We sell science kits online, and buyers ask for a toy that moves on sunlight alone. We want a solar-powered hopping frog that a child builds and then sets down in the sun.

1. It runs on sunlight, with no battery to ship or replace. The solar supply is 1.1 V and 0.08 W in full sun.
2. On a hard, level floor in full sun it really hops: at least 15 times a minute, at least 10 mm forward each time, landing upright.
3. If shade stops it, it starts again by itself when full sun returns, wherever in its movement it stood.
4. Finished, it fits within 75 x 50 x 50 mm and weighs no more than 30 g.
5. The kit has no more than 30 loose pieces. A child of eight, with an adult at hand, builds it with one small screwdriver, without soldering or liquid glue.
6. Most returns of such kits come from mixed-up pieces. Pieces that look alike must be interchangeable, or the difference must be plain.
7. The works can be seen moving in the finished frog.
8. Children will push the legs. A hind leg takes 20 N from a finger pressing down anywhere on it, wherever it has stopped. A front leg takes 10 N outward at the toe.
9. The built frog survives a fall of 0.8 m from a table, and the loose pieces survive parcel post in a light carton.
10. It meets the European and American toy safety standards for ages eight and up.
11. We expect to sell 100,000 a year.
12. The maker is a general toy manufacturer with plastics and rubber moulding, presswork, wire and bar work, turning, die cutting, printing, assembly and packing. It has its own toolroom, and regular suppliers of motors, electronics, fasteners and trimmings.

# The design

**Why the sun can't kick directly**

I start with power, because 0.08 W decides the mechanism. A small coreless motor, 6 mm across and 12 long, has about 23 ohms and gives 1.2 mN m an ampere. On 1.1 V its greatest mechanical output is V²/4R = 1.21/92, or 13 mW. A hop needs a few millijoules in a few hundredths of a second. Taking 3.7 mJ in 0.03 s, that is about 120 mW. A crank straight from the motor to the legs would make the frog shuffle. The motor must wind something slowly and let it go at once.

So a snail cam lifts a lever on the hip axle, folds both hind legs against a torsion spring, and drops the lever at its step. The spring gives 6.5 N mm with the legs stretched and 10.6 N mm folded. Over 25 degrees (0.436 rad) that stores 8.55 x 0.436 = 3.7 mJ. For a 25 g frog (0.245 N) the ceiling is a 15 mm lift, before losses. The foot sits 16.5 mm from the hip, so a kick drives it about 4 mm down and 6 mm back.

A stronger spring would hop further, but the frog rears as it leaves the floor. I estimate up to 27 degrees, and it would sit back at about 36. I stop here.

**Torque at the cam**

The cam rises 3.8 mm over 300 degrees, or 0.73 mm a radian. The lever's nose, 8.2 mm from the hip, presses with 10.6/8.2 = 1.3 N. Lifting takes 0.9 N mm, and friction of 0.2 at the cam's 5.6 mm top adds 1.5. I allow 3 N mm in all.

The motor stalls at 1.1/23 = 48 mA, which is 0.057 N mm. Three 4:1 stages give 64:1 and, at 90 % a mesh, 2.7 N mm at best. That is under the 3 I allow, so a frog shaded near the top of the ramp might stay there. Four stages give 256:1 and over 9 N mm. Even if small dry gears pass only a third, 4.9 remains. At the motor's rated 7,700 rpm the cam would turn 30 times a minute; loaded, I expect 20 to 24.

The gears are module 0.4, with 8 and 32 teeth on 8 mm centres. At module 0.5 the chain would take up 35 mm of the body's length instead of 28 and push the motor forward under the eyes. Pinion teeth are thick and wheel teeth slim, with 0.11 mm of backlash. The three middle wheels are identical and fit in any order. The price is nylon running on nylon where they meet each other. The motor pinion and cam wheel are acetal.

The cell measures 28.4 x 22.6 mm. Full sun puts about 0.64 W on that area, so 0.08 W asks 13 % of it, which ordinary silicon gives. Its 75 mA exceeds the motor's stall current.

**A body that opens along its middle**

Every axis runs across the frog. With a top and a belly half, each shaft would lie in split bearings or need side cores in the mould. I split the body down the middle instead: every bore is then a plain core pin, and the builder drops the wheels on upright shafts. The right half carries the drive and the left closes it.

Both halves are injection moulded in clear green polycarbonate with 1.3 mm walls. Clear polystyrene would show the works as well, but it cracks too easily for the table fall. At 100,000 a year, moulds are the obvious route for every plastic piece.

Three shafts are 1.5 x 27 mm plated steel. The cam's is only 14 mm long, between bosses that come close to the cam, because that shaft takes the heavy load.

**A finger on the hind leg**

A leg may stop half folded, with the lever on the cam. Then 20 N at the thigh's tip, 32 mm from the hip, makes 640 N mm, or 640/8.2 = 78 N at the nose. This case sizes the whole chain.

- The axle is drawn hexagon steel, 2.5 across flats. Taken as a 2.5 mm round, its shear is 16 x 640/(π x 2.5³) = 209 MPa. The hexagon also sets both legs to the same angle.
- The lever is nylon, moulded on the axle so that nothing can slip. Its arm is 3.5 thick and 4.2 deep at 4 mm from the hip, where bending gives 78 x 4.2/10.3 = 32 MPa. I estimate about 46 MPa at the skin of the inner corner, against some 45 for moist nylon: by these figures the corner of a plain nylon lever yields. So the lever's nylon has 30 % glass and is good for about 100 MPa when moist. The glass may wear the acetal cam and add friction there.
- Each hind leg, thigh and shank in one, is polycarbonate with a hexagon socket. It slides on freely and grips only over about the last 1.4 mm. I estimate a push of 75 N, which is work for the adult.
- A closed thigh would largely cover the slower wheels and the cam, so each has a window of 10.6 x 9 mm that begins 7 mm from the hip. Beside it remain two strips of the thigh's wall, 14.4 mm apart and 9.2 mm² each. With 20 N at the tip, each strip carries 10 N over half the window's length, or 53 N mm. The strips stand aslant, so I count only 2.4 mm³ of section: 22 MPa, and 3 more from the bending of the whole thigh. Polycarbonate yields at about 60; twist and the window's corners use up part of the difference.

The lever's sleeve is 30 mm long and its round ends are the hip's journals, 4.6 mm in 4.75 bores. The legs stop on the sleeve, which leaves 0.2 mm of play at each flank however hard they are pushed.

The kick has to end somewhere. If the lever struck the cam, every hop would hammer the arm. A peg on each haunch, 20 mm from the hip, stands between two pads in the thigh and stops the leg itself, with the nose still 0.35 mm off the cam. The same pegs stop a hand from folding the legs past 30 degrees.

**Feet, front legs and trimmings**

The front legs are fixed. One flat blade, 2.5 mm thick, serves both sides; it slides up a channel under a strap and snaps in. The hind feet are silicone caps, stretched over the shanks for grip. The eyes are bought self-adhesive ones, in seats sunk 0.7 mm so a nail can't easily lift them.

The cell sits on a foam pad stuck to the right half only; the left half just has two ribs under it, so it can come away. Cell and motor arrive soldered together. That avoids soldering, and also a reversed motor, which would jam the cam against its step. The two 0.5 mm leads run through a slit in the right half's shelf.

**Building it**

Lay the right half on its flank. Stand the four shafts in it and drop on the wheels. Stick down the pad, push the pinion on the motor, press the motor into its sleeve and place the cell. Add the axle with its lever, then the spring, whose long leg is pushed over a sloping post and drops behind it. Close the left half and drive two 2 x 6 screws from the right. Snap in the front legs, fit the feet, press on the hind legs and stick on the eyes. To reopen the frog, the right hind leg must first be pulled off the axle, which it grips tightly, because its thigh covers the rear screw. I accept that for a toy that is rarely opened.

**Against the brief**

- Supply: met; 1.1 V x 75 mA = 0.08 W, no battery.
- Hops: to be tested. I expect 20 to 24 a minute and about 20 mm each, against 15 and 10. Whether it lands upright after rearing has to be tried too. The nose rolls round the cam's corner before it falls free, so the kick starts a little short of the full 25 degrees, which costs some height.
- Restart: to be tested; 4.9 N mm against 3 at the worst place.
- Size: met, about 65 x 45 x 44 mm within 75 x 50 x 50.
- Mass: met, about 25 g of the 30 allowed; a gram or two more would still pass.
- Pieces: met, 25 where 30 may be, with cell and motor as one and the lever on its axle. One screwdriver, no solder or liquid glue. Whether a child manages it, apart from the leg press, needs a trial build.
- Mix-ups: met. Middle wheels, front legs, feet and long shafts interchange; the cam's shaft is half as long, and a hind leg on the wrong side would point backward or stand upside down.
- Visible works: met. The first wheel shows through the clear flank, the third and the cam through the windows in the thighs. The cam's axis is 9.9 mm from the hip and, as the leg folds, at most 2.3 mm from the thigh's centre line; the window spans 7 to 17.6 mm from the hip and 4.5 to each side. The second wheel stays largely covered.
- Hind leg, 20 N: to be tested. The lever's corner bears about 46 MPa of its 100, and the thigh beside its window about 25 of 60 before twist, with little reserve in the leg's socket: the axle presses on half of each flat there with nearly 90 MPa on average, so the plastic may give locally. If it does in the trial, the axle needs a thicker hexagon.
- Front leg, 10 N: to be tested. Bending is 32 MPa beside the snap's slot, and the leg's forward reach adds twist, up to about 28 MPa of shear. Together they come to about 59 against polycarbonate's 60, so the tab needs a thicker section before the trial.
- Fall and post: to be tested.
- Toy standards: to be tested. The eyes would not hold a 90 N pull, so the age label has to stay.
- Volume: every made piece is moulded, cut from wire, coiled or die cut, which suits 100,000 a year.

Release waits for all these open points. The finger load and the restart from shade have to be tried with the glass-filled lever and the windows in the thighs.

design.py (build123d, millimetres) builds the pieces and their assembly, and ends with product, the parts list, where each made piece names the folder of its shop programs. Its other words: bodies: what moves as one, the first standing still; joins: how the copies of a body hold; joints: a tree, each at 0 in the pose drawn; rattles: tumbles in a closed room; stops: copies that meet at the end of a range; couples: gears, screws, belts and cables; followers: pushed along until they touch; springs: their two ends; cables: drawn only; order: each copy with the way it comes from, and how far; show: about six seconds of the product at work; yearly: how many are made in a year; spec: the ratings, loads, sizes and flows of such a product; drives: what moves each axis. Part 1 of 2:

FILE: design.py
"""A cell on its back drives a snail cam, which folds the hind legs against a spring and lets them kick."""
import functools
import math

from build123d import *


# Places in the side plane are (x, z); angles there count from +x toward +z. "Out" is the distance from the seam, y = 0.


def polar(centre, radius, angle):
    return (centre[0] + radius * math.cos(math.radians(angle)), centre[1] + radius * math.sin(math.radians(angle)))


def bearing(start, end):
    return math.degrees(math.atan2(end[1] - start[1], end[0] - start[0]))


def corner(a, b, opposite):
    """The angle between the sides a and b of a triangle."""
    return math.degrees(math.acos((a * a + b * b - opposite * opposite) / (2 * a * b)))


def slope(angle):
    return math.tan(math.radians(angle))


def strip(start, length, angle, width):
    """The clockwise corners of a strip that runs from start at that angle."""
    end = polar(start, length, angle)
    return [polar(start, width / 2, angle + 90), polar(end, width / 2, angle + 90), polar(end, width / 2, angle - 90), polar(start, width / 2, angle - 90)]


def pin_leg(coil_r, wire, reach, pin_d):
    """A spring's leg that bears on a pin so far from the coil's axis: its length to the pin, and the angle between the pin and the place where it leaves the coil."""
    offset = coil_r + (pin_d + wire) / 2
    return math.sqrt(reach**2 - offset**2), math.degrees(math.acos(offset / reach))


# ---- Body
WALL = 1.3
FLANK = 15.9  # out to the shoulders and the ridges beside the cell
HAUNCH = 14.6  # out to the recess in which each hind leg swings
DRAFT = 1.5  # on back, rump and belly
BOSS_DRAFT = 0.6
CREASE_R = 0.9
CORNER_R = 1.3  # at chin and peak
CHIN, PEAK = (-32.8, 29), (19.4, 36.2)
BACK = [(-32.6, 31.6), (-31.2, 34), (-28.5, 36.1), (-24.3, 37.8), (-19.8, 39), (-14.8, 39.6), (-9.3, 39.2), (-4.3, 37.5), (0.7, 35.3), (5.7, 34.1), (10.7, 34), (15.2, 34.8)]
RUMP = [(23.4, 33.9), (27.1, 30.6), (30, 25.8), (31.3, 20.3)]
BELLY = [(30.2, 15.6), (26.3, 12.7), (20, 12), (12, 11.9), (4, 11.8), (-1.9, 12.2)]  # between the thighs
THROAT = [(-7.3, 14.3), (-12.4, 18.2), (-15.6, 21.9), (-18.7, 25.3), (-22.2, 27.4), (-25.7, 28.5), (-29.2, 28.9)]
CHEEK = [(-34.2, 0.4), (-31.7, 3.9), (-27.7, 7.3), (-23.7, 10.2), (-19.2, 13), (-14.2, 15.1), (-8.2, FLANK)]  # in plan: x, out
HAUNCH_EDGE = [(-6.9, 10), (-6.8, 19), (-5.8, 25), (-3.8, 28.8), (-0.8, 31), (3, 31.7), (12, 31.1), (22, 30.1), (34, 28.8)]
BULKHEAD_X, BULKHEAD_T = -21, 1.1
BRIDGE_W = 3.5  # ribs that join one boss to the next
LIP_H, LIP_PLAY, LIP_DRAFT = 0.7, 0.05, 5  # the inner half of the left wall laps into the right one

# ---- Eyes
EYE_AT = (-18.8, -12.1, 36.9)  # middle of the left socket's rim
EYE_FORWARD, EYE_UP = 31, 13  # it looks so far ahead of the side, and above the level
SOCKET_R, SOCKET_RIM_R = 6.3, 0.4
SEAT_DEPTH, SEAT_PLAY = 0.7, 0.1  # the eye's edge is sunk out of a nail's reach
SEAT_FLARE = 36  # lets the slanted seat leave the mould sideways
BROW_AT, BROW_R, BROW_FLOOR, BROW_SLOPE, BROW_RIB = (-18.2, 36.7), 4.3, 2.1, 10, 1  # two cells and a rib in the top of each socket; below them the seat is whole
EYE_D, EYE_H, EYE_CARD, EYE_FILM = 10, 3.2, 0.5, 0.2  # self-adhesive wiggle eye, 10 mm
EYE_DOME_D, EYE_DOME_R = 9.5, 2.2
PUPIL_D, PUPIL_T = 6, 0.3

# ---- Solar cell and its shelf
CELL_L, CELL_W = 28.4, 22.6
CELL_BOARD, CELL_RESIN = 1, 1.5
CELL_END_ROUND, CELL_SIDE_ROUND = 3, 2.8
CELL_SLOPE = 6
SHELF_AT = (10.5, 32.9)  # under the middle of the cell
SHELF_T = 1.1  # also the skin of the ridges beside the cell
WINDOW_OUT, WINDOW_FRONT = 12.3, 14.8
RIDGE_CORES = [(-5, -1.4), (13.8, 23.4)]  # from x to x: where the ridges stand high they are hollow, and open toward the cell
FINGERS, FINGER_W, FINGER_L, FOIL = (2.3, 5, 7.7), 0.2, 22.2, 0.1
PAD_L, PAD_W, PAD_T, PAD_R, PAD_AT = 18, 10, 1, 1, (3, 5.5)  # foam tape on the right half only, so the left one comes off under the cell
REST_W, REST_H, RESTS = 1, 0.85, (-10, 13.4)  # two ribs under the cell's left half
SOLDER_PADS, SOLDER_PAD_D = [(-7.6, 2), (-7.6, 5)], 2  # plus and minus, on the cell's back
SLIT_AT, SLIT_OUT, SLIT_MOUTH = -12, 4.2, 1.7  # grips both leads in the right shelf, and the left half shuts it
LEAD_D = 0.5  # 32 AWG

# ---- Front legs
FORELEG = [(-5.2, 12.9), (-18.1, 2.8), (-18.4, 1.4), (-17.2, -0.05), (-12.1, 0.6), (2.8, 9.1), (1.4, 11.1)]  # from the shoulder round the toe
FORELEG_IN, FORELEG_T, FORELEG_CORNER_R = 12.3, 2.5, 0.7
BLADE_EDGE_R = 0.5
# Each leg's tab slides up a channel in the haunch and under a strap, until its prong snaps into a notch
TAB_FRONT, TAB_REAR, TAB_TOP, TAB_PLAY = FORELEG[0][0], FORELEG[-1][0], 19.2, 0.05
STRAP_LOW, STRAP_HIGH, STRAP_FOOT = 15.3, 17.9, 1.3
PRONG_W, PRONG_GAP, PRONG_ROOT, PRONG_TOP = 1.4, 1, 13.6, 22.3
BARB, BARB_Z, BARB_LAND = 0.6, 20.3, 0.3

# ---- Push fits
PRESS, SLIP, CRUSH_RIB_R = 0.1, 0.06, 0.3  # on diameter or across flats: tight over the crush ribs, and free between them
HEX_SLIP, RIB_SPREAD = 0.02, 0.9  # on the hip axle the ribs stand in pairs, close to the hexagon's corners, so they take torque without play
SOCKET_RIB_L = 2  # from the floor of a leg's socket, where the dome backs the boss; before them the axle slides
LEAD_IN, FUNNEL = 0.3, 0.6

# ---- Hind legs
HIP = (23.8, 18.6)
HIP_SWING, HIP_LIMIT = 25, 30  # folded by the cam, and by a hand as far as the stops
THIGH_L, THIGH_W, THIGH_H = 40.8, 19.5, 5.9
THIGH_WALL = 1.4
THIGH_SUNK = 0.6  # the ellipsoid's middle lies behind the rim, for draft
THIGH_TILT = -0.5
THIGH_HIP = 11.7  # from its middle to the axle
THIGH_BOSS_D, THIGH_RIB_W = 5.8, 1.1
GROOVES, GROOVE_PITCH, GROOVE_SHIFT = 5, 6.5, -0.6
GROOVE_W, GROOVE_DEPTH, GROOVE_RIM = 0.8, 0.2, 0.6
THIGH_WINDOW_L, THIGH_WINDOW_W, THIGH_WINDOW_R = 10.6, 9, 2.5  # shows the cam and the third wheel; it lies between two grooves, clear of the boss and the stop pads
SHANK_IN, SHANK_T = 15, 1.8
THIGH_RIM = SHANK_IN + SHANK_T
SHANK_SLOPE = 28
SHANK_ROOT = [(3.7, -4.4), (-3, -7)]  # from the hip: the shank grows out of the thigh's rim, and a rib ties it to the boss
SHANK_EDGE_R, ANKLE_GAP = 0.4, 0.4
HEEL, HEEL_R = (28.6, 8.2), 1.2
FOOT_R = 3.4
FOOT_AT = (17.3, FOOT_R)
FOOT_BARREL, FOOT_GROOVE, FOOT_NECK_R, FOOT_RIM, FOOT_RIM_R = 1.9, 0.8, 2.7, 1.6, 3.7
FOOT_BACK = FOOT_BARREL + FOOT_GROOVE + FOOT_RIM
TOE_W, TOE_L = 3.4, 1.8  # the shank's peg, and how far it reaches past the middle of the foot's ball
FOOT_STRETCH, FOOT_RIM_EDGE_R = 0.3, 0.6
TOE = strip(polar((FOOT_AT[0] - HIP[0], FOOT_AT[1] - HIP[1]), -TOE_L, SHANK_SLOPE), TOE_L + FOOT_BACK + ANKLE_GAP, SHANK_SLOPE, TOE_W)

# ---- A peg on each haunch stands between two pads in the thigh. It ends the kick and the fold at the leg itself, so neither blow passes through the axle
PEG_REACH, PEG_D, PEG_IN, PEG_DRAFT = 20, 3.3, 1.3, 3  # from the hip; into the thigh
PEG_EDGE_R, PEG_CORE_D, STOP_PAD_W = 0.3, 1.1, 1.6
PEG_AT = polar(HIP, PEG_REACH, 180 + THIGH_TILT - HIP_LIMIT / 2)

# ---- Gear train: four stages of 8 to 32 teeth, 256 to 1. Only the first wheel shows through the flank
MODULE, PINION_TEETH, WHEEL_TEETH, PRESSURE_ANGLE = 0.4, 8, 32, 20
# Thick, long teeth on the pinions and slim ones on the wheels: they run free from centres of 7.9, with a contact ratio of 1.35 at 8, 1.14 at 8.1 and 1.03 at 8.15
PINION_TOOTH, PINION_TIP_R, PINION_FOOT_R, PINION_ROOT_R = 0.82, 2.19, 1.38, 1.25  # thickness on the pitch circle, and radii; the root's round starts at the foot
BACKLASH, WHEEL_R, WHEEL_FOOT_R, WHEEL_ROOT_R = 0.11, 6.62, 5.95, 5.65
WHEEL_TOOTH = math.pi * MODULE - PINION_TOOTH - BACKLASH
WHEEL_ROOM = 0.5  # round the tips of the first wheel, and behind each wheel's teeth
STAGE_RATIO = WHEEL_TEETH / PINION_TEETH
CENTRES = MODULE * (PINION_TEETH + WHEEL_TEETH) / 2
STAGE_ANGLES = (-27, -32, 29, -30)  # from the motor to the first shaft, and on from shaft to shaft
SHAFTS = [(-6.6, 25)]
for stage_angle in STAGE_ANGLES[1:]:
    SHAFTS.append(polar(SHAFTS[-1], CENTRES, stage_angle))
MOTOR_AT = polar(SHAFTS[0], -CENTRES, STAGE_ANGLES[0])
STAGE_STEP = 2  # each wheel lies so much further left
WHEEL_Y = [10.5 - STAGE_STEP * k for k in range(len(SHAFTS))]  # each wheel's back, which runs on its right boss
WHEEL_T = 1.5
GATE_AT, DIMPLE_D, DIMPLE_DEPTH = (0, -3.6), 2, 0.5  # the gate's pip is sunk in the web, outside the boss
END_PLAY = 0.15  # at each end of what turns
COMPOUND_L = 2 * STAGE_STEP - END_PLAY
SHAFT_D, SHAFT_L = 1.5, 27
CAM_SHAFT_L, CAM_SHAFT_Y = 14, 2.4  # short, between bosses that come up to the cam wheel and are cored from outside
SHAFT_ENDS = [(SHAFT_L / 2, -SHAFT_L / 2)] * 3 + [(CAM_SHAFT_Y + CAM_SHAFT_L / 2, CAM_SHAFT_Y - CAM_SHAFT_L / 2)]  # right, left
WHEEL_BORE, SHAFT_SEAT = 1.58, 1.53  # with all their play the centres open to 8.11
SHAFT_BOSS_D, SHAFT_BOSS_OUT, SHAFT_SEAT_L, SPACER_EDGE = 4.3, 10, 2.4, 0.25  # a shaft leans 0.4 at most in its right seat, and the left one's funnel catches 0.9
CAM_WEB_L, CAM_WEB_ANGLE, CAM_WEB_T = 8.5, 245, 1  # from both bosses of the cam's shaft to the belly, the way the lever pushes

# ---- Motor
MOTOR_D, MOTOR_L, MOTOR_SHAFT, MOTOR_SHAFT_OUT, MOTOR_NOSE, MOTOR_CAP = 6, 12, 0.8, 4, 2.2, 0.4  # coreless 6 x 12
MOTOR_Y = 8  # its front face
PINION_L, PINION_Y = 2.4, 8.6
PINION_BORE_AF = 0.76  # a hexagon on the round shaft: its flats are crushed into its corners, which spares the hub
SLEEVE_WALL, SLEEVE_END = 1.2, 1.2
SLEEVE_RIBS, SLEEVE_RIB_L = (75, 145, 215, 285), 4  # crush ribs: their angles from the sleeve's opening
SLEEVE_STOP_R, SLEEVE_STOP_W = 2.4, 0.8  # behind each, a taller rib that the motor stops on
SLEEVE_WEB_L, SLEEVE_WEB_W, SLEEVE_WEB_ANGLE = 7, 3.6, 228  # toward the throat
POST_SIDE, POST_WALL, POST_OFFSET, POST_OUT = 4.4, 1, 1, 9  # the square post in the left cheek

# ---- Cam, lever and spring
# Arm, cam, axle and sockets take a finger's 20 N on a thigh's tip with the legs folded: 640 N mm at the hip, 78 N at the lever's nose
CAM_BASE_R, CAM_T, CAM_RAMP, CAM_DWELL = 1.8, 4.1, 300, 55
CAM_RIM = 1.1  # the wall and the lid of its coring, which opens through the wheel
CAM_ANGLE = 62  # of its step, just after the kick
CAM_HUB_H = 0.25
CAM_WHEEL_L = WHEEL_T + CAM_T + CAM_HUB_H
LEVER_L, LEVER_T, LEVER_Y, NOSE_R, NOSE_GAP = 8.2, 3.5, 2.4, 0.6, 0.35
LEVER_HUB_D, LEVER_HUB_RIGHT = 5.8, 2.3
ARM_BACK, ARM_THROAT, ARM_KNEE = 2.9, 0.3, 6.1  # its edges from the centre line, and where both turn; the throat clears the cam
ARM_BACK_R, ARM_THROAT_R = 2.5, 4
SPRING_PEG_AT, SPRING_PEG_D, SPRING_PEG_L = (6, -10), 1.6, 2.2  # radius, and angle from the arm
HIP_TO_CAM = math.dist(HIP, SHAFTS[-1])
LEVER_LIFT = corner(HIP_TO_CAM, LEVER_L, CAM_BASE_R + NOSE_GAP + NOSE_R)
LEVER_ANGLE = bearing(HIP, SHAFTS[-1]) - LEVER_LIFT
CAM_TOP_R = math.dist(polar(HIP, LEVER_L, LEVER_ANGLE - HIP_SWING), SHAFTS[-1]) - NOSE_R
AXLE_AF, AXLE_L, AXLE_END_ROOM = 2.5, 40, 0.25  # drawn hexagon wire; the legs stop on the lever's sleeve, not on the axle's ends
JOURNAL_D, JOURNAL_L, JOURNAL_PLAY = 4.6, 2.2, 0.15  # the round ends of that sleeve, which is moulded on the axle
HIP_BOSS_D, HIP_BOSS_GAP = 7.1, 0.5  # the bosses stand off the lever's hub and the spring
THRUST_H = 0.2  # the legs' bosses alone locate the hip, with 0.2 of play at each of these faces
SPRING_WIRE, SPRING_R, SPRING_PITCH, SPRING_TURNS = 0.55, 2.95, 0.65, 5
SPRING_PRELOAD = 40  # degrees: 6.5 N mm with the legs stretched, 10.6 folded, 3.7 mJ a hop
SPRING_Y, SPRING_OVERHANG = LEVER_Y - LEVER_T - 0.4, 1.4
ANCHOR_AT, ANCHOR_D = (11.6, 116), 2.2  # radius and angle from the hip
ANCHOR_PROUD, ANCHOR_RAMP, KEEPER_GAP = 1.2, 45, 0.2  # the long leg is pushed over the post's sloping end and drops behind it; a rib of the left half shuts it in
SHORT_REACH, SHORT_LEG_LAG = pin_leg(SPRING_R, SPRING_WIRE, SPRING_PEG_AT[0], SPRING_PEG_D)
LONG_REACH, LONG_LEG_LAG = pin_leg(SPRING_R, SPRING_WIRE, ANCHOR_AT[0], ANCHOR_D)
SHORT_LEG, LONG_LEG = SHORT_REACH + SPRING_OVERHANG, LONG_REACH + SPRING_OVERHANG
COIL_START = LEVER_ANGLE + SPRING_PEG_AT[1] + SHORT_LEG_LAG
COIL_ANGLE = 360 * SPRING_TURNS + ANCHOR_AT[1] - LONG_LEG_LAG - COIL_START
COIL_END_Y = SPRING_Y - SPRING_PITCH * COIL_ANGLE / 360
ANCHOR, ANCHOR_Y = polar(HIP, *ANCHOR_AT), COIL_END_Y - ANCHOR_PROUD

# ---- Screws: tapping 2 x 6, from the right
SCREWS = [((-10.2, 34.8), 5.5), ((26.3, 24.4), 7.5)]  # place, and the y at which the two bosses meet
SCREW_D, SCREW_L, SCREW_HEAD_D, SCREW_HEAD_H = 2, 6, 3.8, 1.66
PILOT_D, CLEAR_D, COUNTERBORE_D = 1.7, 2.3, 4.1
SCREW_BOSS_D, HEAD_BOSS_D, SPIGOT_H, SPIGOT_PLAY = 4, 6.2, 4, 0.1  # the spigots guide the left half before its seats reach the shafts
LEFT_COUNTERBORE_DEPTH, CORING_D = 2, 2
WEB_L, WEB_ANGLES, WEB_STEP = 6, (85, 20), 0.75  # from each boss to the back and to the rump; a web is a step narrower on each side

SHELF = Plane(Location((SHELF_AT[0], 0, SHELF_AT[1]), (0, CELL_SLOPE, 0)))
ON_BASE = (Align.CENTER, Align.CENTER, Align.MIN)
LEFT, RIGHT = -1, 1


def across(y):
    """The side plane at y; its normal points to the left."""
    return Plane.XZ.offset(-y)


def at(place, y, angle=0):
    """Sets a piece across the body at that place and y, its z axis to the left."""
    return Location(Plane.XZ) * Location((*place, -y), (0, 0, angle))


def eye_plane(side):
    """The rim of a socket: z looks out of the head, y is up."""
    ahead, up = math.radians(EYE_FORWARD), math.radians(EYE_UP)
    look = Vector(-math.sin(ahead) * math.cos(up), side * math.cos(ahead) * math.cos(up), math.sin(up))
    return Plane((EYE_AT[0], -side * EYE_AT[1], EYE_AT[2]), x_dir=Vector(0, 0, 1).cross(look), z_dir=look)


def inset(points, by):
    """The corners of a clockwise outline, moved inward."""
    moved = []
    for before, point, after in zip(points[-1:] + points, points, points[1:] + points[:1]):
        a, b = (Vector(point) - Vector(before)).normalized(), (Vector(after) - Vector(point)).normalized()
        moved.append(Vector(point) + Vector(a.Y + b.Y, -a.X - b.X) * (by / (1 + a.dot(b))))
    return moved


def pin(place, d, tip, root, draft=BOSS_DRAFT):
    """A boss or core pin across the body: d at y = tip, growing by its draft toward y = root."""
    with BuildPart() as shape:
        for y in (tip, root):
            with BuildSketch(across(y)):
                with Locations(place):
                    Circle(d / 2 + abs(y - tip) * slope(draft))
        loft(ruled=True)
    return shape.part


def rib(outline, tip, root):
    """A drafted prism across the body, with that clockwise outline at y = tip."""
    with BuildPart() as shape:
        for y in (tip, root):
            with BuildSketch(across(y)):
                Polygon(*inset(outline, -abs(y - tip) * slope(BOSS_DRAFT))[::-1], align=None)
        loft(ruled=True)
    return shape.part


def bore(place, d, floor, mouth_y, seat):
    """A bore from its mouth to its floor, both along y: straight for the last stretch, the seat, and drafted before it."""
    inward = math.copysign(1, floor - mouth_y)
    relief = abs(floor - mouth_y) - seat
    return pin(place, d, floor, mouth_y, 0) + pin(place, d + 0.02, floor - inward * seat, mouth_y) + mouth(place, d + 2 * relief * slope(BOSS_DRAFT), mouth_y, inward)


def mouth(place, d, y, inward, lead=LEAD_IN):
    """The lead-in of a bore that opens at y and runs inward (1 or -1) along y."""
    return pin(place, d - lead, y + 1.5 * inward * lead, y, 45)


def ribbed_hole():
    """A hole that fits the axle's hexagon, and grips three of its flats by a pair of crush ribs each without straining the boss."""
    with BuildSketch() as hole:
        RegularPolygon((AXLE_AF + HEX_SLIP) / 2, 6, major_radius=False)
        with PolarLocations((AXLE_AF - PRESS) / 2 + CRUSH_RIB_R, 3, 30):
            with GridLocations(0, RIB_SPREAD, 1, 2):
                Circle(CRUSH_RIB_R, mode=Mode.SUBTRACT)
    return hole.sketch


def span(x0, x1, z0, z1):
    """A rectangle in the side plane, by its edges."""
    return Pos(x0, z0) * Rectangle(x1 - x0, z1 - z0, align=Align.MIN, mode=Mode.PRIVATE)


# ---------------------------------------------------------------- shell


def side_outline(by, corner_r=0):
    """Back, rump, belly and throat, moved inward by that much."""
    corners = [CHIN, *BACK, PEAK, *RUMP, *BELLY, *THROAT]
    points, peak = inset(corners, by), corners.index(PEAK)
    with BuildSketch() as outline:
        with BuildLine():
            Spline(points[: peak + 1])
            Spline(points[peak:] + points[:1])
        make_face()
        if corner_r:
            fillet(outline.vertices(), corner_r)
    return outline.sketch


@functools.cache
def trunk(wall=0, past_seam=0):
    """The left half of the body, less that wall: the drafted side outline within the plan outline."""
    with BuildPart() as body:
        loft([across(-out) * side_outline(wall + out * slope(DRAFT), 0 if wall else CORNER_R) for out in (-past_seam, FLANK + 1)], ruled=True)
        cheek = inset([(x, -out) for x, out in reversed(CHEEK)] + [(-40, 8), (0, 8), (0, -FLANK)], wall)[: len(CHEEK)]
        with BuildSketch():
            with BuildLine():
                Spline(cheek, tangents=[(-1, 0), cheek[-1] - cheek[-2]])
                Polyline(cheek[-1], (cheek[-1].X, FLANK), (40, FLANK), (40, cheek[0].Y), cheek[0])
            make_face()
        extrude(amount=50, mode=Mode.INTERSECT)
        if not wall:
            fillet([e for e in body.edges() if e.bounding_box().max.Y < -1 and e.bounding_box().size.X > 0.1], CREASE_R)
    return body.part


def lip(side):
    """Drawn on the left half: what the lip adds beyond the seam, or what the right half's rebate takes from behind it."""
    play = side * LIP_PLAY / 2
    with BuildPart() as plug:
        loft([across(-side * rise) * side_outline(WALL / 2 - play + rise * slope(LIP_DRAFT)) for rise in (-LIP_H / 2, LIP_H + play)], ruled=True)
    return plug.part


def haunch(wall=0):
    """The left haunch's recess and the channel for the front leg, grown by that wall."""
    edge = inset(HAUNCH_EDGE + [(HAUNCH_EDGE[-1][0], 5), (HAUNCH_EDGE[0][0], 5)], -wall)
    more = TAB_PLAY + wall
    with BuildPart() as recess:
        with BuildSketch(across(wall - HAUNCH)):
            with BuildLine():
                Spline(edge[:-2])
                Polyline(*edge[-3:], edge[0])
            make_face()
            if not wall:  # the strap is left standing, flush with the flank
                add(span(HAUNCH_EDGE[0][0] - 1, TAB_REAR + STRAP_FOOT, STRAP_LOW, STRAP_HIGH), mode=Mode.SUBTRACT)
        extrude(amount=FLANK - HAUNCH + wall + 1)
        with BuildSketch(across(wall - FORELEG_IN)) as channel:
            add(span(TAB_FRONT - more, TAB_REAR + more, TAB_TOP / 2, TAB_TOP + more))
            fillet(channel.vertices(), FORELEG_CORNER_R + wall)
        extrude(amount=FORELEG_T + TAB_PLAY, taper=-BOSS_DRAFT)
    return recess.part


def channel_openings():
    """Through the channel's floor: the window from which the core forms the strap, and the prong's slot with its notch."""
    front, behind, top = TAB_FRONT - TAB_PLAY, TAB_FRONT + PRONG_W + PRONG_GAP, PRONG_TOP + LEAD_IN
    with BuildPart() as openings:
        with BuildSketch(across(-FORELEG_IN - FORELEG_T - TAB_PLAY)):
            add(span(front, TAB_REAR + TAB_PLAY, STRAP_LOW, STRAP_HIGH))
            add(span(front, behind, STRAP_HIGH, top))
            add(span(front - BARB - TAB_PLAY, behind, BARB_Z - TAB_PLAY, top))
        extrude(amount=-FORELEG_T - 2 * WALL, taper=-BOSS_DRAFT)
    return openings.part


def window(out=WINDOW_OUT):
    """The opening in the back, down to the cell's shelf, so far out. The core forms it, so it widens toward the seam."""
    foot = polar(SHELF_AT, -WINDOW_FRONT, -CELL_SLOPE)
    tail = polar(foot, 1.5 * CELL_L, -CELL_SLOPE)
    return rib(inset([foot, polar(foot, 20, 90), polar(tail, 24, 90), tail], out * slope(BOSS_DRAFT)), -out, 2 * LIP_H)


def ridge_cores():
    """The hollows of the left ridge."""
    with BuildPart() as cores:
        with BuildSketch(across(1 - WINDOW_OUT)):
            add([span(x0, x1, HIP[1], 2 * HIP[1] + 2) for x0, x1 in RIDGE_CORES])
        extrude(amount=FLANK)
        add(window(FLANK), mode=Mode.INTERSECT)
        add(trunk(SHELF_T), mode=Mode.INTERSECT)
    return cores.part


def shelf(wall):
    """All that lies above the shelf's underside and behind the window's front wall, in the left half."""
    foot = polar(polar(SHELF_AT, -WINDOW_FRONT - wall, -CELL_SLOPE), wall, -90)
    tail = polar(foot, 1.5 * CELL_L, -CELL_SLOPE)
    return rib([foot, polar(foot, 10, 90), polar(tail, 14, 90), tail], 3 * LIP_H, -FLANK)


def eye_socket():
    """Half a ball with a rounded rim, below z = 0."""
    with BuildPart() as socket:
        Sphere(SOCKET_R, arc_size2=0, align=None, rotation=(0, 0, -90))
        fillet(socket.edges().group_by(Axis.Z)[-1], SOCKET_RIM_R)
    return socket.part


def eye_floor(wall):
    """The floor of the left eye's seat, that thick, and all that lies before it. The hollow of the head reaches up behind it."""
    r, high = EYE_D / 2 + SEAT_PLAY + wall, 5
    return eye_plane(LEFT).offset(-SEAT_DEPTH - wall) * Cone(r, r + high * slope(SEAT_FLARE), high, align=ON_BASE, mode=Mode.PRIVATE)


def eye_seat():
    """The left eye's seat, flared only on the side toward which the mould leaves, and the two cells in the brow."""
    eye, seat_r = eye_plane(LEFT), EYE_D / 2 + SEAT_PLAY
    leaving = Vector(0, -1, 0) + eye.z_dir * eye.z_dir.Y
    with BuildPart() as cells:
        with BuildSketch(across(EYE_AT[1] - 1.5)) as brow:
            with Locations(Location(BROW_AT, BROW_SLOPE)):
                Circle(BROW_R)
                Rectangle(2 * BROW_R, 2 * BROW_FLOOR, mode=Mode.SUBTRACT)
                Rectangle(2 * BROW_R, BROW_R, align=(Align.CENTER, Align.MAX), mode=Mode.SUBTRACT)
                Rectangle(BROW_RIB, 2 * BROW_R, mode=Mode.SUBTRACT)
            fillet(brow.vertices(), LEAD_IN)
        extrude(amount=-SOCKET_R - 1, taper=BOSS_DRAFT)
        with Locations(EYE_AT):
            Sphere(SOCKET_R - SHELF_T, mode=Mode.INTERSECT)
    with BuildPart() as seat:
        for rise in (0, 2 * SEAT_DEPTH):
            flare = rise * slope(SEAT_FLARE) / 2
            with BuildSketch(Plane(eye.origin + eye.z_dir * (rise - SEAT_DEPTH) + leaving.normalized() * flare, eye.x_dir, eye.z_dir)):
                Circle(seat_r + flare)
        loft(ruled=True)
        add(cells.part)
    return seat.part


def bare_half(side):
    """What both halves share, drawn as the left one: skin, lip or rebate, shelf, bulkhead, eye socket, haunch with its peg and the front leg's channel."""
    with BuildPart() as room:
        add(trunk(WALL, 2 * LIP_H))
        add([haunch(WALL), shelf(SHELF_T), eye_floor(WALL)], mode=Mode.SUBTRACT)
        add(rib(strip((BULKHEAD_X, 20), 25, 90, BULKHEAD_T), 3 * LIP_H, -FLANK), mode=Mode.SUBTRACT)
    with BuildPart() as half:
        add(trunk())
        add(lip(side), mode=Mode.ADD if side == LEFT else Mode.SUBTRACT)
        add([haunch(), window()], mode=Mode.SUBTRACT)
        add(ridge_cores(), mode=Mode.SUBTRACT)
        with Locations(eye_plane(LEFT)):
            Cone(SOCKET_R - 0.1, SOCKET_R + 3 * slope(SEAT_FLARE), 3, align=ON_BASE, mode=Mode.SUBTRACT)
            add(eye_socket())
        add(room.part, mode=Mode.SUBTRACT)
        add([eye_seat(), channel_openings()], mode=Mode.SUBTRACT)
        add(pin(HIP, HIP_BOSS_D, -HAUNCH - THRUST_H, -HAUNCH + WALL / 2, 10))  # thrust face for the leg's boss
        with BuildPart() as peg:
            add(pin(PEG_AT, PEG_D, -THIGH_RIM - PEG_IN, -HAUNCH + WALL / 2, PEG_DRAFT))
            fillet(peg.edges().group_by(Axis.Y)[0], PEG_EDGE_R)
        fillet([e for e in half.edges(Select.LAST) if abs(e.center().Y + HAUNCH) < 0.01], 2 * PEG_EDGE_R)
        add(pin(PEG_AT, PEG_CORE_D, -HAUNCH, -THIGH_RIM - PEG_IN), mode=Mode.SUBTRACT)
    return half.part


def within_skin(features, side):
    """Inside features, cut off in the middle of the wall that they stand on."""
    with BuildPart() as room:
        add(trunk(WALL / 2, 8))
        add([haunch(WALL / 2), shelf(SHELF_T / 2), eye_floor(WALL / 2)], mode=Mode.SUBTRACT)
    return features & (room.part if side == LEFT else room.part.mirror(Plane.XZ))


def wheel_end(k):
    """The y of the left end of the wheel on shaft k."""
    return WHEEL_Y[k] - (CAM_WHEEL_L if k == len(SHAFTS) - 1 else COMPOUND_L)


def outside_holes(side, more=0):
    """The holes at the screws and at the cam's boss that open to the outside of that half, larger by more all round."""
    cam = pin(SHAFTS[-1], CORING_D + 2 * more, SHAFT_ENDS[-1][side == LEFT] + side * (WALL - more), side * (FLANK + 1))
    if side == RIGHT:
        return [cam, *[pin(place, COUNTERBORE_D + 2 * more, y + WALL - more, FLANK + 1) for place, y in SCREWS]]
    corings = [pin(place, CORING_D + 2 * more, y - SCREW_L + more, -FLANK - 1) for place, y in SCREWS]
    return [cam, *corings, pin(SCREWS[0][0], COUNTERBORE_D + 2 * more, LEFT_COUNTERBORE_DEPTH - FLANK + more, -FLANK - 1)]


def boss_webs(boss_d, ends, root):
    """Ribs that join the screw bosses to the back and the rump."""
    return [rib(strip(place, WEB_L, angle, boss_d - 2 * WEB_STEP), end, root) for (place, _), angle, end in zip(SCREWS, WEB_ANGLES, ends)]


def hip_boss(side, end):
    """The hip's bearing boss, joined to the rear screw's, and the web under the cam's boss."""
    bridge = strip(HIP, math.dist(HIP, SCREWS[1][0]), bearing(HIP, SCREWS[1][0]), BRIDGE_W if side == RIGHT else SCREW_BOSS_D - 2 * WEB_STEP)
    web = strip(SHAFTS[-1], CAM_WEB_L, CAM_WEB_ANGLE, CAM_WEB_T)
    web_end = WHEEL_Y[-2] + WHEEL_ROOM + END_PLAY if side == RIGHT else wheel_end(len(SHAFTS) - 1) - 1
    return [pin(HIP, HIP_BOSS_D, end, side * FLANK), rib(bridge, end + side * LEAD_IN, side * FLANK), rib(web, web_end, side * FLANK)]


def hip_bore(side, end):
    return bore(HIP, JOURNAL_D + JOURNAL_PLAY, side * (HAUNCH + THRUST_H), end, JOURNAL_L / 2)


def motor_sleeve():
    """Open toward the first wheel; joined to the throat and to the front screw's boss."""
    screw, screw_y = SCREWS[0]
    rib_angles = [STAGE_ANGLES[0] + angle for angle in SLEEVE_RIBS]
    with BuildPart() as sleeve:
        add(pin(MOTOR_AT, MOTOR_D + 2 * SLEEVE_WALL, SLEEVE_END, FLANK))
        add(rib(strip(MOTOR_AT, SLEEVE_WEB_L, SLEEVE_WEB_ANGLE, SLEEVE_WEB_W), SLEEVE_END, FLANK))
        add(rib(strip(screw, 4, bearing(screw, MOTOR_AT), BRIDGE_W), screw_y - SPIGOT_H, FLANK))
        add(pin(MOTOR_AT, MOTOR_D + SLIP - 2 * (FLANK - MOTOR_Y) * slope(BOSS_DRAFT), FLANK, 0), mode=Mode.SUBTRACT)
        add(mouth(MOTOR_AT, MOTOR_D + SLIP + 2 * (MOTOR_Y - SLEEVE_END) * slope(BOSS_DRAFT), SLEEVE_END, 1), mode=Mode.SUBTRACT)
        add([rib(strip(polar(MOTOR_AT, SLEEVE_STOP_R, angle), SLEEVE_WALL, angle, SLEEVE_STOP_W), MOTOR_Y, FLANK) for angle in rib_angles])
        with BuildSketch(across(MOTOR_Y)):
            with Locations([polar(MOTOR_AT, (MOTOR_D - PRESS) / 2 + CRUSH_RIB_R, angle) for angle in rib_angles]):
                Circle(CRUSH_RIB_R)
        extrude(amount=SLEEVE_RIB_L)
        add(pin(SHAFTS[0], 2 * (WHEEL_R + WHEEL_ROOM), FLANK + 1, 0), mode=Mode.SUBTRACT)
    return sleeve.part


def anchor_post():
    """The spring's post; its end rises the way that the long leg is wound."""
    with BuildPart() as post:
        add(pin(ANCHOR, ANCHOR_D, ANCHOR_Y, FLANK))
        wound = COIL_START + COIL_ANGLE + 180
        crest = polar(ANCHOR, ANCHOR_D / 4, wound)
        split(bisect_by=Plane(at(crest, ANCHOR_Y, wound) * Rot(0, -ANCHOR_RAMP, 0)), keep=Keep.BOTTOM)
        add(rib(strip(ANCHOR, 3, 90, ANCHOR_D - 1), LIP_H + LIP_PLAY, FLANK))
    return post.part


@functools.cache
def make_right_shell():
    """The half that carries the drive."""
    hip_end = LEVER_Y + LEVER_HUB_RIGHT + HIP_BOSS_GAP
    with BuildPart() as inside:
        for k, place in enumerate(SHAFTS):
            with BuildPart() as boss:
                add(pin(place, SHAFT_BOSS_D, WHEEL_Y[k] + END_PLAY, FLANK))
                if k:  # halved where it passes the wheel before; the step lies deeper than that wheel's own boss, clear of its teeth
                    add(rib(strip(place, -3, STAGE_ANGLES[k], -6), WHEEL_Y[k - 1] + WHEEL_ROOM, WHEEL_Y[k]), mode=Mode.SUBTRACT)
        add([*hip_boss(RIGHT, hip_end), motor_sleeve(), anchor_post()])
        for place, y in SCREWS:
            add(pin(place, HEAD_BOSS_D, y - SPIGOT_H, FLANK))
        add(boss_webs(HEAD_BOSS_D, [y - SPIGOT_H for _, y in SCREWS], FLANK))
    with BuildPart() as shell:
        add(bare_half(RIGHT).mirror(Plane.XZ))
        add(within_skin(inside.part, RIGHT))
        with BuildPart(mode=Mode.SUBTRACT):
            for place, (end, _), y in zip(SHAFTS, SHAFT_ENDS, WHEEL_Y):
                add(bore(place, SHAFT_SEAT, end, y + END_PLAY, SHAFT_SEAT_L))
            add(hip_bore(RIGHT, hip_end))
            add(outside_holes(RIGHT))
            for place, y in SCREWS:
                add([pin(place, CLEAR_D, y + WALL, y), bore(place, SCREW_BOSS_D + SPIGOT_PLAY, y, y - SPIGOT_H, LEAD_IN)])
        with BuildSketch(SHELF.offset(SHELF_T / 2)):  # the leads' slit, with its funnel
            with Locations((SLIT_AT, LIP_H)):
                Trapezoid(SLIT_MOUTH, SLIT_MOUTH, 65, align=(Align.CENTER, Align.MIN))
                SlotOverall(2 * (SLIT_OUT - LIP_H), LEAD_D, rotation=90)
        extrude(amount=-2 * SHELF_T, mode=Mode.SUBTRACT)
    return shell.part


def spacer(k):
    """A trough on the left boss of shaft k that reaches the wheel; it is open toward the next one."""
    place, tip = SHAFTS[k], wheel_end(k) - END_PLAY
    with BuildPart() as trough:
        add(pin(place, SHAFT_BOSS_D, tip, -SHAFT_BOSS_OUT - 1))
        add(rib(strip(place, 3, STAGE_ANGLES[k + 1], 6), -SHAFT_BOSS_OUT - 1, FLANK), mode=Mode.SUBTRACT)
        add(pin(place, SHAFT_SEAT + 0.02, -SHAFT_BOSS_OUT - 1, FLANK), mode=Mode.SUBTRACT)
        chamfer(trough.edges().group_by(Axis.Y)[-1], SPACER_EDGE)
    return trough.part


@functools.cache
def make_left_shell():
    """The half that closes the drive in."""
    hip_end, ahead = COIL_END_Y - SPRING_WIRE / 2 - HIP_BOSS_GAP, STAGE_ANGLES[0] + 180
    post = strip(polar(MOTOR_AT, POST_OFFSET - POST_SIDE / 2, ahead), POST_SIDE, ahead, POST_SIDE)
    counterbore_end = LEFT_COUNTERBORE_DEPTH + WALL - FLANK
    tips = [*[-SHAFT_BOSS_OUT] * (len(SHAFTS) - 1), wheel_end(len(SHAFTS) - 1) - END_PLAY]  # the cam's boss is whole up to the cam
    with BuildPart() as inside:
        for place, tip in zip(SHAFTS, tips):
            add(pin(place, SHAFT_BOSS_D + 2 * (LEAD_IN if tip == tips[0] else 0), tip, -FLANK))
            add(mouth(place, SHAFT_SEAT, tip, -1, FUNNEL if tip == tips[0] else LEAD_IN), mode=Mode.SUBTRACT)
        add([spacer(k) for k in range(len(SHAFTS) - 1)])
        add(hip_boss(LEFT, hip_end))
        add(rib(strip(polar(ANCHOR, -ANCHOR_D / 2, 90), 2 * ANCHOR_D, 90, ANCHOR_D - 1), ANCHOR_Y - KEEPER_GAP, -FLANK))  # keeper for the spring's long leg
        with BuildPart() as square:
            add(rib(post, -POST_OUT, -FLANK))
            add(rib(inset(post, POST_WALL + 0.1), -FLANK, 0), mode=Mode.SUBTRACT)
            add(rib(strip(polar(MOTOR_AT, POST_OFFSET + (POST_SIDE - POST_WALL) / 2, ahead), POST_SIDE + 1, ahead + 90, POST_WALL), -POST_OUT, -FLANK))  # its front wall runs on to the throat
            add(rib(strip(polar(MOTOR_AT, POST_OFFSET + POST_SIDE / 2 - POST_WALL - 0.25, ahead), POST_WALL + 0.1, ahead, POST_SIDE - 1), MOTOR_Y - MOTOR_L - END_PLAY, -POST_OUT - 1))  # finger behind the motor
        for place, y in SCREWS:
            add(pin(place, SCREW_BOSS_D, y, -FLANK))
        add([pin(SCREWS[0][0], HEAD_BOSS_D, counterbore_end, -FLANK), *boss_webs(HEAD_BOSS_D, [counterbore_end], -FLANK)])
        add(boss_webs(SCREW_BOSS_D, [-END_PLAY] * len(SCREWS), -FLANK))
    with BuildPart() as shell:
        add(bare_half(LEFT))
        add(within_skin(inside.part, LEFT))
        with BuildPart(mode=Mode.SUBTRACT):
            for place, (_, end), tip in zip(SHAFTS, SHAFT_ENDS, tips):
                add(pin(place, SHAFT_SEAT, end - 2 * END_PLAY, tip, 0))
            add(hip_bore(LEFT, hip_end))
            add(outside_holes(LEFT))
            for place, y in SCREWS:
                add([pin(place, PILOT_D - SCREW_L * slope(BOSS_DRAFT), y - SCREW_L, y), mouth(place, PILOT_D, y, -1)])
        for along in RESTS:
            add(rib(strip(polar(polar(SHELF_AT, along, -CELL_SLOPE), REST_H - 0.1, 90 - CELL_SLOPE), REST_H, -90 - CELL_SLOPE, REST_W), -2, -WINDOW_OUT - 0.1))
    return shell.part


# ---------------------------------------------------------------- legs


def make_front_leg():
    """One piece for both sides, drawn in the side plane."""
    slot = TAB_FRONT + PRONG_W + PRONG_GAP / 2
    with BuildPart() as leg:
        with BuildSketch() as blade:
            Polygon(*FORELEG, (TAB_REAR, TAB_TOP), (TAB_FRONT, TAB_TOP), align=None)
            fillet(blade.vertices(), FORELEG_CORNER_R)
        extrude(amount=FORELEG_T / 2, both=True)
        fillet(leg.edges().filter_by(Plane.XY), BLADE_EDGE_R)
        with BuildSketch():  # the prong; its barb leads in at 24 degrees
            Polygon((slot, PRONG_ROOT), (slot, PRONG_TOP), (TAB_FRONT + TAB_PLAY * 3, PRONG_TOP), (TAB_FRONT - BARB, BARB_Z + BARB_LAND), (TAB_FRONT - BARB, BARB_Z), (TAB_FRONT, BARB_Z), (TAB_FRONT, PRONG_ROOT), align=None)
        extrude(amount=FORELEG_T / 2, both=True)
        with BuildSketch():
            SlotArc(Edge.make_line((slot, PRONG_ROOT + PRONG_GAP / 2), (slot, PRONG_TOP)), PRONG_GAP)
        extrude(amount=FORELEG_T, both=True, mode=Mode.SUBTRACT)
    return leg.part


def thigh_dome(less):
    """The thigh's ellipsoid, smaller by that much all round. The rim lies on z = 0, the hip on the z axis."""
    high = THIGH_H + THIGH_SUNK
    grow = 1 / math.sqrt(1 - (THIGH_SUNK / high) ** 2)
    ball = Solid.make_sphere(1, Plane((0, 0, 0), x_dir=(0, 0, -1), z_dir=(1, 0, 0)))
    a, b, c = THIGH_L / 2 * grow - less, THIGH_W / 2 * grow - less, high - less
    return ball.transform_geometry(Matrix([[a, 0, 0, -THIGH_HIP], [0, b, 0, 0], [0, 0, c, -THIGH_SUNK], [0, 0, 0, 1]]))


def shank_outline():
    """Drawn about the hip, along the thigh."""
    toe_top, ankle_top, ankle, toe = TOE
    heel = (HEEL[0] - HIP[0], HEEL[1] - HIP[1])
    with BuildSketch() as blade:
        Polygon(toe_top, toe, ankle, heel, *SHANK_ROOT, ankle_top, align=None)
        fillet(blade.vertices().sort_by_distance(heel)[0], HEEL_R)
        fillet([blade.vertices().sort_by_distance(p)[0] for p in (*TOE, *SHANK_ROOT)], FORELEG_CORNER_R)
    return blade.sketch.rotate(Axis.Z, -THIGH_TILT)


@functools.cache
def make_left_hind_leg():
    """Thigh and shank in one, with a socket for the axle. The boss's end stops on the lever's sleeve."""
    socket_depth = AXLE_L / 2 + AXLE_END_ROOM - SHANK_IN
    with BuildPart() as grid:
        with BuildSketch(Plane.XY.offset(GROOVE_RIM)):
            with Locations((GROOVE_SHIFT - THIGH_HIP, 0)):
                Rectangle(THIGH_L + 4, GROOVE_W)
                with GridLocations(GROOVE_PITCH, 0, GROOVES, 1):
                    Rectangle(GROOVE_W, THIGH_W + 2)
        extrude(amount=THIGH_H)
        add(thigh_dome(GROOVE_DEPTH), mode=Mode.SUBTRACT)
    with BuildPart() as ribs:
        with Locations((0, 0, -SHANK_T)):
            Cone(THIGH_BOSS_D / 2, THIGH_BOSS_D / 2 + 2 * THIGH_H * slope(BOSS_DRAFT), 2 * THIGH_H, align=ON_BASE)
        with BuildSketch(Plane.XY.offset(SHANK_EDGE_R + 0.1 - SHANK_T)):
            Polygon(*strip((0, 0), -SHANK_ROOT[1][1], -90, THIGH_RIB_W)[::-1], align=None)
        extrude(amount=2 * THIGH_H, taper=-BOSS_DRAFT)
        with BuildSketch():  # the pads that meet the peg
            for way in (1, -1):
                peg, outward = polar((0, 0), PEG_REACH, 180 - way * HIP_LIMIT / 2), way * (90 - HIP_LIMIT / 2)
                Polygon(*strip(polar(peg, PEG_D / 2 + PEG_IN * slope(PEG_DRAFT), outward), 2, outward, STOP_PAD_W)[::-1], align=None)
        extrude(amount=THIGH_H, taper=-PEG_DRAFT)
    with BuildPart() as under_dome:
        add(thigh_dome(THIGH_WALL / 2))
        split(bisect_by=Plane.XY)
        extrude(under_dome.faces().sort_by(Axis.Z)[0], amount=SHANK_T)
    with BuildPart() as leg:
        add(thigh_dome(0))
        split(bisect_by=Plane.XY)
        rim = leg.faces().sort_by(Axis.Z)[0]
        add(grid.part, mode=Mode.SUBTRACT)
        with BuildPart(mode=Mode.SUBTRACT):
            add(thigh_dome(THIGH_WALL))
            extrude(shank_outline(), amount=THIGH_H, both=True, mode=Mode.SUBTRACT)
        with BuildPart() as shank:
            extrude(shank_outline(), amount=SHANK_T, dir=(0, 0, -1))
            fillet(shank.edges().filter_by(Plane.XY), SHANK_EDGE_R)
            extrude(shank_outline() & rim, amount=SHANK_T / 2, dir=(0, 0, -1))  # square-edged where it lies under the thigh
        add(ribs.part & under_dome.part)
        with BuildSketch():  # the window over the cam
            with Locations((GROOVE_SHIFT - THIGH_HIP, 0)):
                RectangleRounded(THIGH_WINDOW_L, THIGH_WINDOW_W, THIGH_WINDOW_R)
        extrude(amount=2 * THIGH_H, taper=-BOSS_DRAFT, mode=Mode.SUBTRACT)
        with Locations((0, 0, -SHANK_T)):
            Cone(AXLE_AF / 2 + LEAD_IN, AXLE_AF / 2 - LEAD_IN, 2 * LEAD_IN, align=ON_BASE, mode=Mode.SUBTRACT)
        extrude(Pos(0, 0, -SHANK_T) * ribbed_hole(), amount=socket_depth, dir=(0, 0, 1), mode=Mode.SUBTRACT)
        with BuildSketch(Plane.XY.offset(-SHANK_T)):
            RegularPolygon((AXLE_AF + HEX_SLIP) / 2, 6, major_radius=False)
        extrude(amount=socket_depth - SOCKET_RIB_L, mode=Mode.SUBTRACT)
    return leg.part


def make_right_hind_leg():
    with BuildPart() as leg:
        add(make_left_hind_leg())
        mirror(about=Plane.XY, mode=Mode.REPLACE)
    return leg.part


def make_foot():
    """A rubber cap; the origin is the middle of its ball."""
    rim = FOOT_BARREL + FOOT_GROOVE
    with BuildPart() as foot:
        with BuildSketch(Plane.XZ) as half:
            with BuildLine():
                CenterArc((0, 0), FOOT_R, -90, 90)
                Polyline((FOOT_R, 0), (FOOT_R, FOOT_BARREL), (FOOT_NECK_R, FOOT_BARREL), (FOOT_NECK_R, rim), (FOOT_RIM_R, rim), (FOOT_RIM_R, FOOT_BACK), (0, FOOT_BACK), (0, -FOOT_R))
            make_face()
            fillet(half.vertices().group_by(Axis.X)[-1], FOOT_RIM_EDGE_R)
        revolve(axis=Axis.Z)
        with BuildSketch(Plane.XY.offset(-TOE_L)):
            RectangleRounded(SHANK_T - FOOT_STRETCH, TOE_W - FOOT_STRETCH, SHANK_EDGE_R)
        extrude(amount=TOE_L + FOOT_BACK, mode=Mode.SUBTRACT)
    return foot.part


# ---------------------------------------------------------------- drive


def gear_outline(teeth):
    """Involute teeth of a pinion or a wheel, one of them on +x. Below the base circle the flanks are radial."""
    thickness, tip_r, foot_r, root_r = (PINION_TOOTH, PINION_TIP_R, PINION_FOOT_R, PINION_ROOT_R) if teeth == PINION_TEETH else (WHEEL_TOOTH, WHEEL_R, WHEEL_FOOT_R, WHEEL_ROOT_R)
    pitch_r, pressure = MODULE * teeth / 2, math.radians(PRESSURE_ANGLE)
    base_r = pitch_r * math.cos(pressure)
    radii = [math.hypot(base_r, share * math.sqrt(tip_r**2 - base_r**2)) for share in (0, 0.3, 0.5, 0.7, 0.85, 1)]

    def flank(k, way, r):
        roll = math.acos(min(base_r / r, 1))
        return polar((0, 0), r, 360 * k / teeth + way * math.degrees(thickness / (2 * pitch_r) + math.tan(pressure) - pressure - math.tan(roll) + roll))

    with BuildSketch() as outline:
        with BuildLine():
            for k in range(teeth):
                for way in (-1, 1):
                    Line(flank(k, way, foot_r), flank(k, way, base_r))
                    Spline([flank(k, way, r) for r in radii])
                Line(flank(k, -1, tip_r), flank(k, 1, tip_r))
                ThreePointArc(flank(k, 1, foot_r), polar((0, 0), root_r, 360 * (k + 0.5) / teeth), flank(k + 1, -1, foot_r))
        make_face()
    return outline.sketch


def wheel_blank():
    """The toothed disc, with the gate's dimple in its back."""
    with BuildPart() as wheel:
        extrude(gear_outline(WHEEL_TEETH), amount=WHEEL_T, dir=(0, 0, 1))
        with Locations(GATE_AT):
            Cone(DIMPLE_D / 2, DIMPLE_D / 2 - DIMPLE_DEPTH / 2, DIMPLE_DEPTH, align=ON_BASE, mode=Mode.SUBTRACT)
    return wheel.part


def make_pinion():
    with BuildPart() as pinion:
        extrude(gear_outline(PINION_TEETH), amount=PINION_L, dir=(0, 0, 1))
        with BuildSketch():
            RegularPolygon(PINION_BORE_AF / 2, 6, major_radius=False)
        extrude(amount=PINION_L, mode=Mode.SUBTRACT)
        for end, turn in ((0, 0), (PINION_L, 180)):
            with Locations(Pos(0, 0, end) * Rot(turn, 0, 0)):
                Cone((MOTOR_SHAFT + LEAD_IN) / 2, (MOTOR_SHAFT - LEAD_IN) / 2, LEAD_IN, align=ON_BASE, mode=Mode.SUBTRACT)
    return pinion.part


def make_compound_wheel():
    with BuildPart() as wheel:
        add(wheel_blank())
        extrude(Pos(0, 0, WHEEL_T) * gear_outline(PINION_TEETH), amount=COMPOUND_L - WHEEL_T, dir=(0, 0, 1))
        Hole(WHEEL_BORE / 2)
        chamfer(wheel.edges(Select.LAST).filter_by(GeomType.CIRCLE).sort_by(Axis.Z)[0], LEAD_IN)
    return wheel.part


def snail(share, less=0):
    """The point of the cam's ramp at that share of its rise; the step lies on +x."""
    return polar((0, 0), CAM_BASE_R + (CAM_TOP_R - CAM_BASE_R) * share - less, -CAM_DWELL - CAM_RAMP * share)


def cam_coring():
    """The hollow in the cam's lobe; it opens at the wheel's back, outside the boss."""
    with BuildPart() as coring:
        with BuildSketch() as crescent:
            with BuildLine():
                rim = Spline([snail(k / 20, CAM_RIM) for k in range(13, 20)])
                hub = ThreePointArc([polar((0, 0), SHAFT_BOSS_D / 2 + 0.1, -CAM_DWELL - CAM_RAMP * k / 20) for k in (13, 16, 19)])
                Line(rim @ 0, hub @ 0)
                Line(rim @ 1, hub @ 1)
            make_face()
            fillet(crescent.vertices(), 0.4)
        extrude(amount=WHEEL_T + CAM_T - CAM_RIM)
    return coring.part


def make_cam_wheel():
    with BuildPart() as wheel:
        add(wheel_blank())
        with BuildSketch(Plane.XY.offset(WHEEL_T)):
            with BuildLine():
                RadiusArc((CAM_BASE_R, 0), snail(0), CAM_BASE_R)
                Spline([snail(k / 20) for k in range(21)])
                RadiusArc(snail(1), (CAM_TOP_R, 0), CAM_TOP_R)
                Line((CAM_TOP_R, 0), (CAM_BASE_R, 0))
            make_face()
        extrude(amount=CAM_T)
        add(cam_coring(), mode=Mode.SUBTRACT)
        Cylinder(CAM_BASE_R - 0.3, CAM_WHEEL_L, align=ON_BASE)
        Hole(WHEEL_BORE / 2)
        chamfer(wheel.edges(Select.LAST).filter_by(GeomType.CIRCLE).sort_by(Axis.Z)[0], LEAD_IN)
    return wheel.part


def round_shaft(length):
    with BuildPart() as shaft:
        Cylinder(SHAFT_D / 2, length)
        chamfer(shaft.edges().filter_by(GeomType.CIRCLE), LEAD_IN)
    return shaft.part


def make_gear_shaft():
    return round_shaft(SHAFT_L)


def make_cam_shaft():
    return round_shaft(CAM_SHAFT_L)


def make_hip_axle():
    with BuildPart() as axle:
        with BuildSketch():
            RegularPolygon(AXLE_AF / 2, 6, major_radius=False)
        extrude(amount=AXLE_L / 2, both=True)
        with BuildPart(mode=Mode.INTERSECT) as pointed:
            Cylinder(AXLE_AF / 2 + LEAD_IN, AXLE_L)
            chamfer(pointed.edges().filter_by(GeomType.CIRCLE), 2 * LEAD_IN)
    return axle.part

def make_lever():
    """The cam's follower, moulded on the axle: its arm lies along +x, and z = 0 is the arm's right face. Its sleeve runs from leg to leg and carries both journals."""
    hub_r, journal_r = LEVER_HUB_D / 2, JOURNAL_D / 2
    right, left = LEVER_Y - SHANK_IN, LEVER_Y + SHANK_IN
    throat = (ARM_KNEE, ARM_THROAT)
    with BuildPart() as lever:
        with BuildSketch(Plane.XZ) as half:
            Polygon((0, right), (journal_r, right), (journal_r, right + JOURNAL_L), (journal_r - (right + JOURNAL_L) * slope(BOSS_DRAFT), 0), (journal_r + (left - JOURNAL_L - LEVER_T) * slope(BOSS_DRAFT), LEVER_T), (journal_r, left - JOURNAL_L), (journal_r, left), (0, left), align=None)
            chamfer([v for v in half.vertices() if v.X > 0 and v.Y in (right, left)], LEAD_IN)
        revolve(axis=Axis.Z)
        with Locations((0, 0, -LEVER_HUB_RIGHT)):
            Cone(hub_r - LEVER_HUB_RIGHT * slope(BOSS_DRAFT), hub_r, LEVER_HUB_RIGHT, align=ON_BASE)
        with BuildSketch() as arm:
            touch = bearing((0, 0), throat) + math.degrees(math.acos(hub_r / math.hypot(*throat)))
            Polygon((0, 0), (0, -ARM_BACK), (ARM_KNEE + NOSE_R, -ARM_BACK), polar((LEVER_L, 0), NOSE_R, -35), (LEVER_L, ARM_THROAT), throat, polar((0, 0), hub_r, touch), align=None)
            fillet(arm.vertices().sort_by_distance(throat)[0], ARM_THROAT_R)
            fillet(arm.vertices().sort_by_distance((ARM_KNEE, -ARM_BACK))[0], ARM_BACK_R)
            Circle(hub_r)
            with Locations((LEVER_L, 0)):
                Circle(NOSE_R)
        extrude(amount=LEVER_T, taper=BOSS_DRAFT)
        with Locations((*polar((0, 0), *SPRING_PEG_AT), LEVER_T)):
            with BuildPart(mode=Mode.PRIVATE) as peg:
                Cylinder(SPRING_PEG_D / 2, SPRING_PEG_L, align=ON_BASE)
                chamfer(peg.edges().group_by(Axis.Z)[-1], FUNNEL)
            add(peg.part)
        add(axle_in_lever(), mode=Mode.SUBTRACT)
    return lever.part


def axle_in_lever():
    """The axle as it stands in the lever's mould."""
    return Location((0, 0, LEVER_Y), (0, 0, THIGH_TILT - LEVER_ANGLE)) * make_hip_axle()


def spring_path():
    """From the tip of the short leg to that of the long one; the coil starts on +x."""
    heading = Vector(polar((0, 0), 1, COIL_ANGLE + 90))
    with BuildLine() as path:
        coil = Helix(SPRING_PITCH, SPRING_PITCH * COIL_ANGLE / 360, SPRING_R)
        Spline(coil @ 0 + Vector(0, -SHORT_LEG), coil @ 0, tangents=[(0, 1, 0), coil % 0])
        Spline(coil @ 1, coil @ 1 + heading * LONG_LEG, tangents=[coil % 1, heading])
    return path.wire()


def make_spring():
    path = spring_path()
    with BuildPart() as spring:
        with BuildSketch(Plane(path @ 0, z_dir=path % 0)):
            Circle(SPRING_WIRE / 2)
        sweep(path=path)
    return spring.part


# ---------------------------------------------------------------- bought pieces and tape


def make_motor():
    """The front face lies on z = 0 and the shaft points to +z."""
    with BuildPart() as can:
        with Locations((0, 0, -MOTOR_L)):
            Cylinder(MOTOR_D / 2, MOTOR_L, align=ON_BASE)
        fillet(can.edges().group_by(Axis.Z)[-1], 0.3)
        Cylinder(MOTOR_NOSE / 2, 0.5, align=ON_BASE)
        with Locations((0, 0, -MOTOR_L)):
            Cylinder(MOTOR_D / 2 - 0.5, MOTOR_CAP, align=ON_BASE, mode=Mode.SUBTRACT)
        with Locations((0, 0, 0.5)):
            Hole(MOTOR_SHAFT / 2 + 0.03, MOTOR_L - 2.4)
    return can.part


def make_motor_shaft():
    with BuildPart() as shaft:
        with Locations((0, 0, 3 - MOTOR_L)):
            Cylinder(MOTOR_SHAFT / 2, MOTOR_SHAFT_OUT + MOTOR_L - 3, align=ON_BASE)
        chamfer(shaft.edges().group_by(Axis.Z)[-1], 0.1)
    return shaft.part


def make_screw():
    with BuildPart() as screw:
        with BuildSketch(Plane.XZ) as half:
            Polygon((0, -SCREW_L), (0.2, -SCREW_L), (SCREW_D / 2, 0.8 * SCREW_D - SCREW_L), (SCREW_D / 2, 0), (SCREW_HEAD_D / 2, 0), (SCREW_HEAD_D / 2, SCREW_HEAD_H), (0, SCREW_HEAD_H), align=None)
            fillet(half.vertices().group_by(Axis.X)[-1].sort_by(Axis.Y)[-1], 0.7)
        revolve(axis=Axis.Z)
        with BuildSketch(Plane.XY.offset(SCREW_HEAD_H)):
            Rectangle(2.2, 0.5)
            Rectangle(0.5, 2.2)
        extrude(amount=-0.9, mode=Mode.SUBTRACT)
    return screw.part


def make_eye_back():
    with BuildPart() as back:
        Cylinder(EYE_D / 2, EYE_CARD, align=ON_BASE)
    return back.part


def make_eye_dome():
    with BuildPart() as dome:
        Cylinder(EYE_D / 2, EYE_FILM, align=ON_BASE)
        for less, mode in ((0, Mode.ADD), (EYE_FILM, Mode.SUBTRACT)):
            with BuildPart(mode=mode) as blister:
                Cylinder(EYE_DOME_D / 2 - less, EYE_H - EYE_CARD - less, align=ON_BASE)
                fillet(blister.edges().group_by(Axis.Z)[-1], EYE_DOME_R - less)
    return dome.part


def make_pupil():
    with BuildPart() as pupil:
        Cylinder(PUPIL_D / 2, PUPIL_T, align=ON_BASE)
    return pupil.part


def make_cell_conductors():
    """The fingers and the two solder pads; z = 0 is the cell's back."""
    with BuildPart() as conductors:
        with Locations([(0, side * out, CELL_BOARD + CELL_RESIN - FOIL) for out in FINGERS for side in (LEFT, RIGHT)]):
            Box(FINGER_L, FINGER_W, FOIL, align=ON_BASE)
        with Locations(SOLDER_PADS):
            Cylinder(SOLDER_PAD_D / 2, FOIL, align=ON_BASE)
    return conductors.part


def make_cell_board():
    with BuildPart() as board:
        Box(CELL_L, CELL_W, CELL_BOARD, align=ON_BASE)
        add(make_cell_conductors(), mode=Mode.SUBTRACT)
    return board.part


def make_cell():
    """Two silicon cells in series under a pillow of resin."""
    top = CELL_BOARD + CELL_RESIN
    with BuildPart() as cell:
        for plane, length, run, mode in ((Plane.XZ, CELL_L, CELL_END_ROUND, Mode.ADD), (Plane.YZ, CELL_W, CELL_SIDE_ROUND, Mode.INTERSECT)):
            with BuildSketch(plane):
                with BuildLine():
                    crown = Line((run - length / 2, top), (length / 2 - run, top))
                    base = Line((-length / 2, CELL_BOARD), (length / 2, CELL_BOARD))
                    for end, way in ((0, -1), (1, 1)):
                        Bezier(crown @ end, crown @ end + Vector(0.85 * way * run, 0), base @ end)
                make_face()
            extrude(amount=CELL_L, both=True, mode=mode)
        add(make_cell_conductors(), mode=Mode.SUBTRACT)
    return cell.part


def make_foam_pad():
    with BuildPart() as pad:
        with BuildSketch():
            RectangleRounded(PAD_L, PAD_W, PAD_R)
        extrude(amount=PAD_T)
    return pad.part


# ---------------------------------------------------------------- assembly

# Each pinion is turned so that a gap faces the next wheel's tooth: the motor's first, the cam wheel's last
GEAR_ANGLES = [CAM_ANGLE]
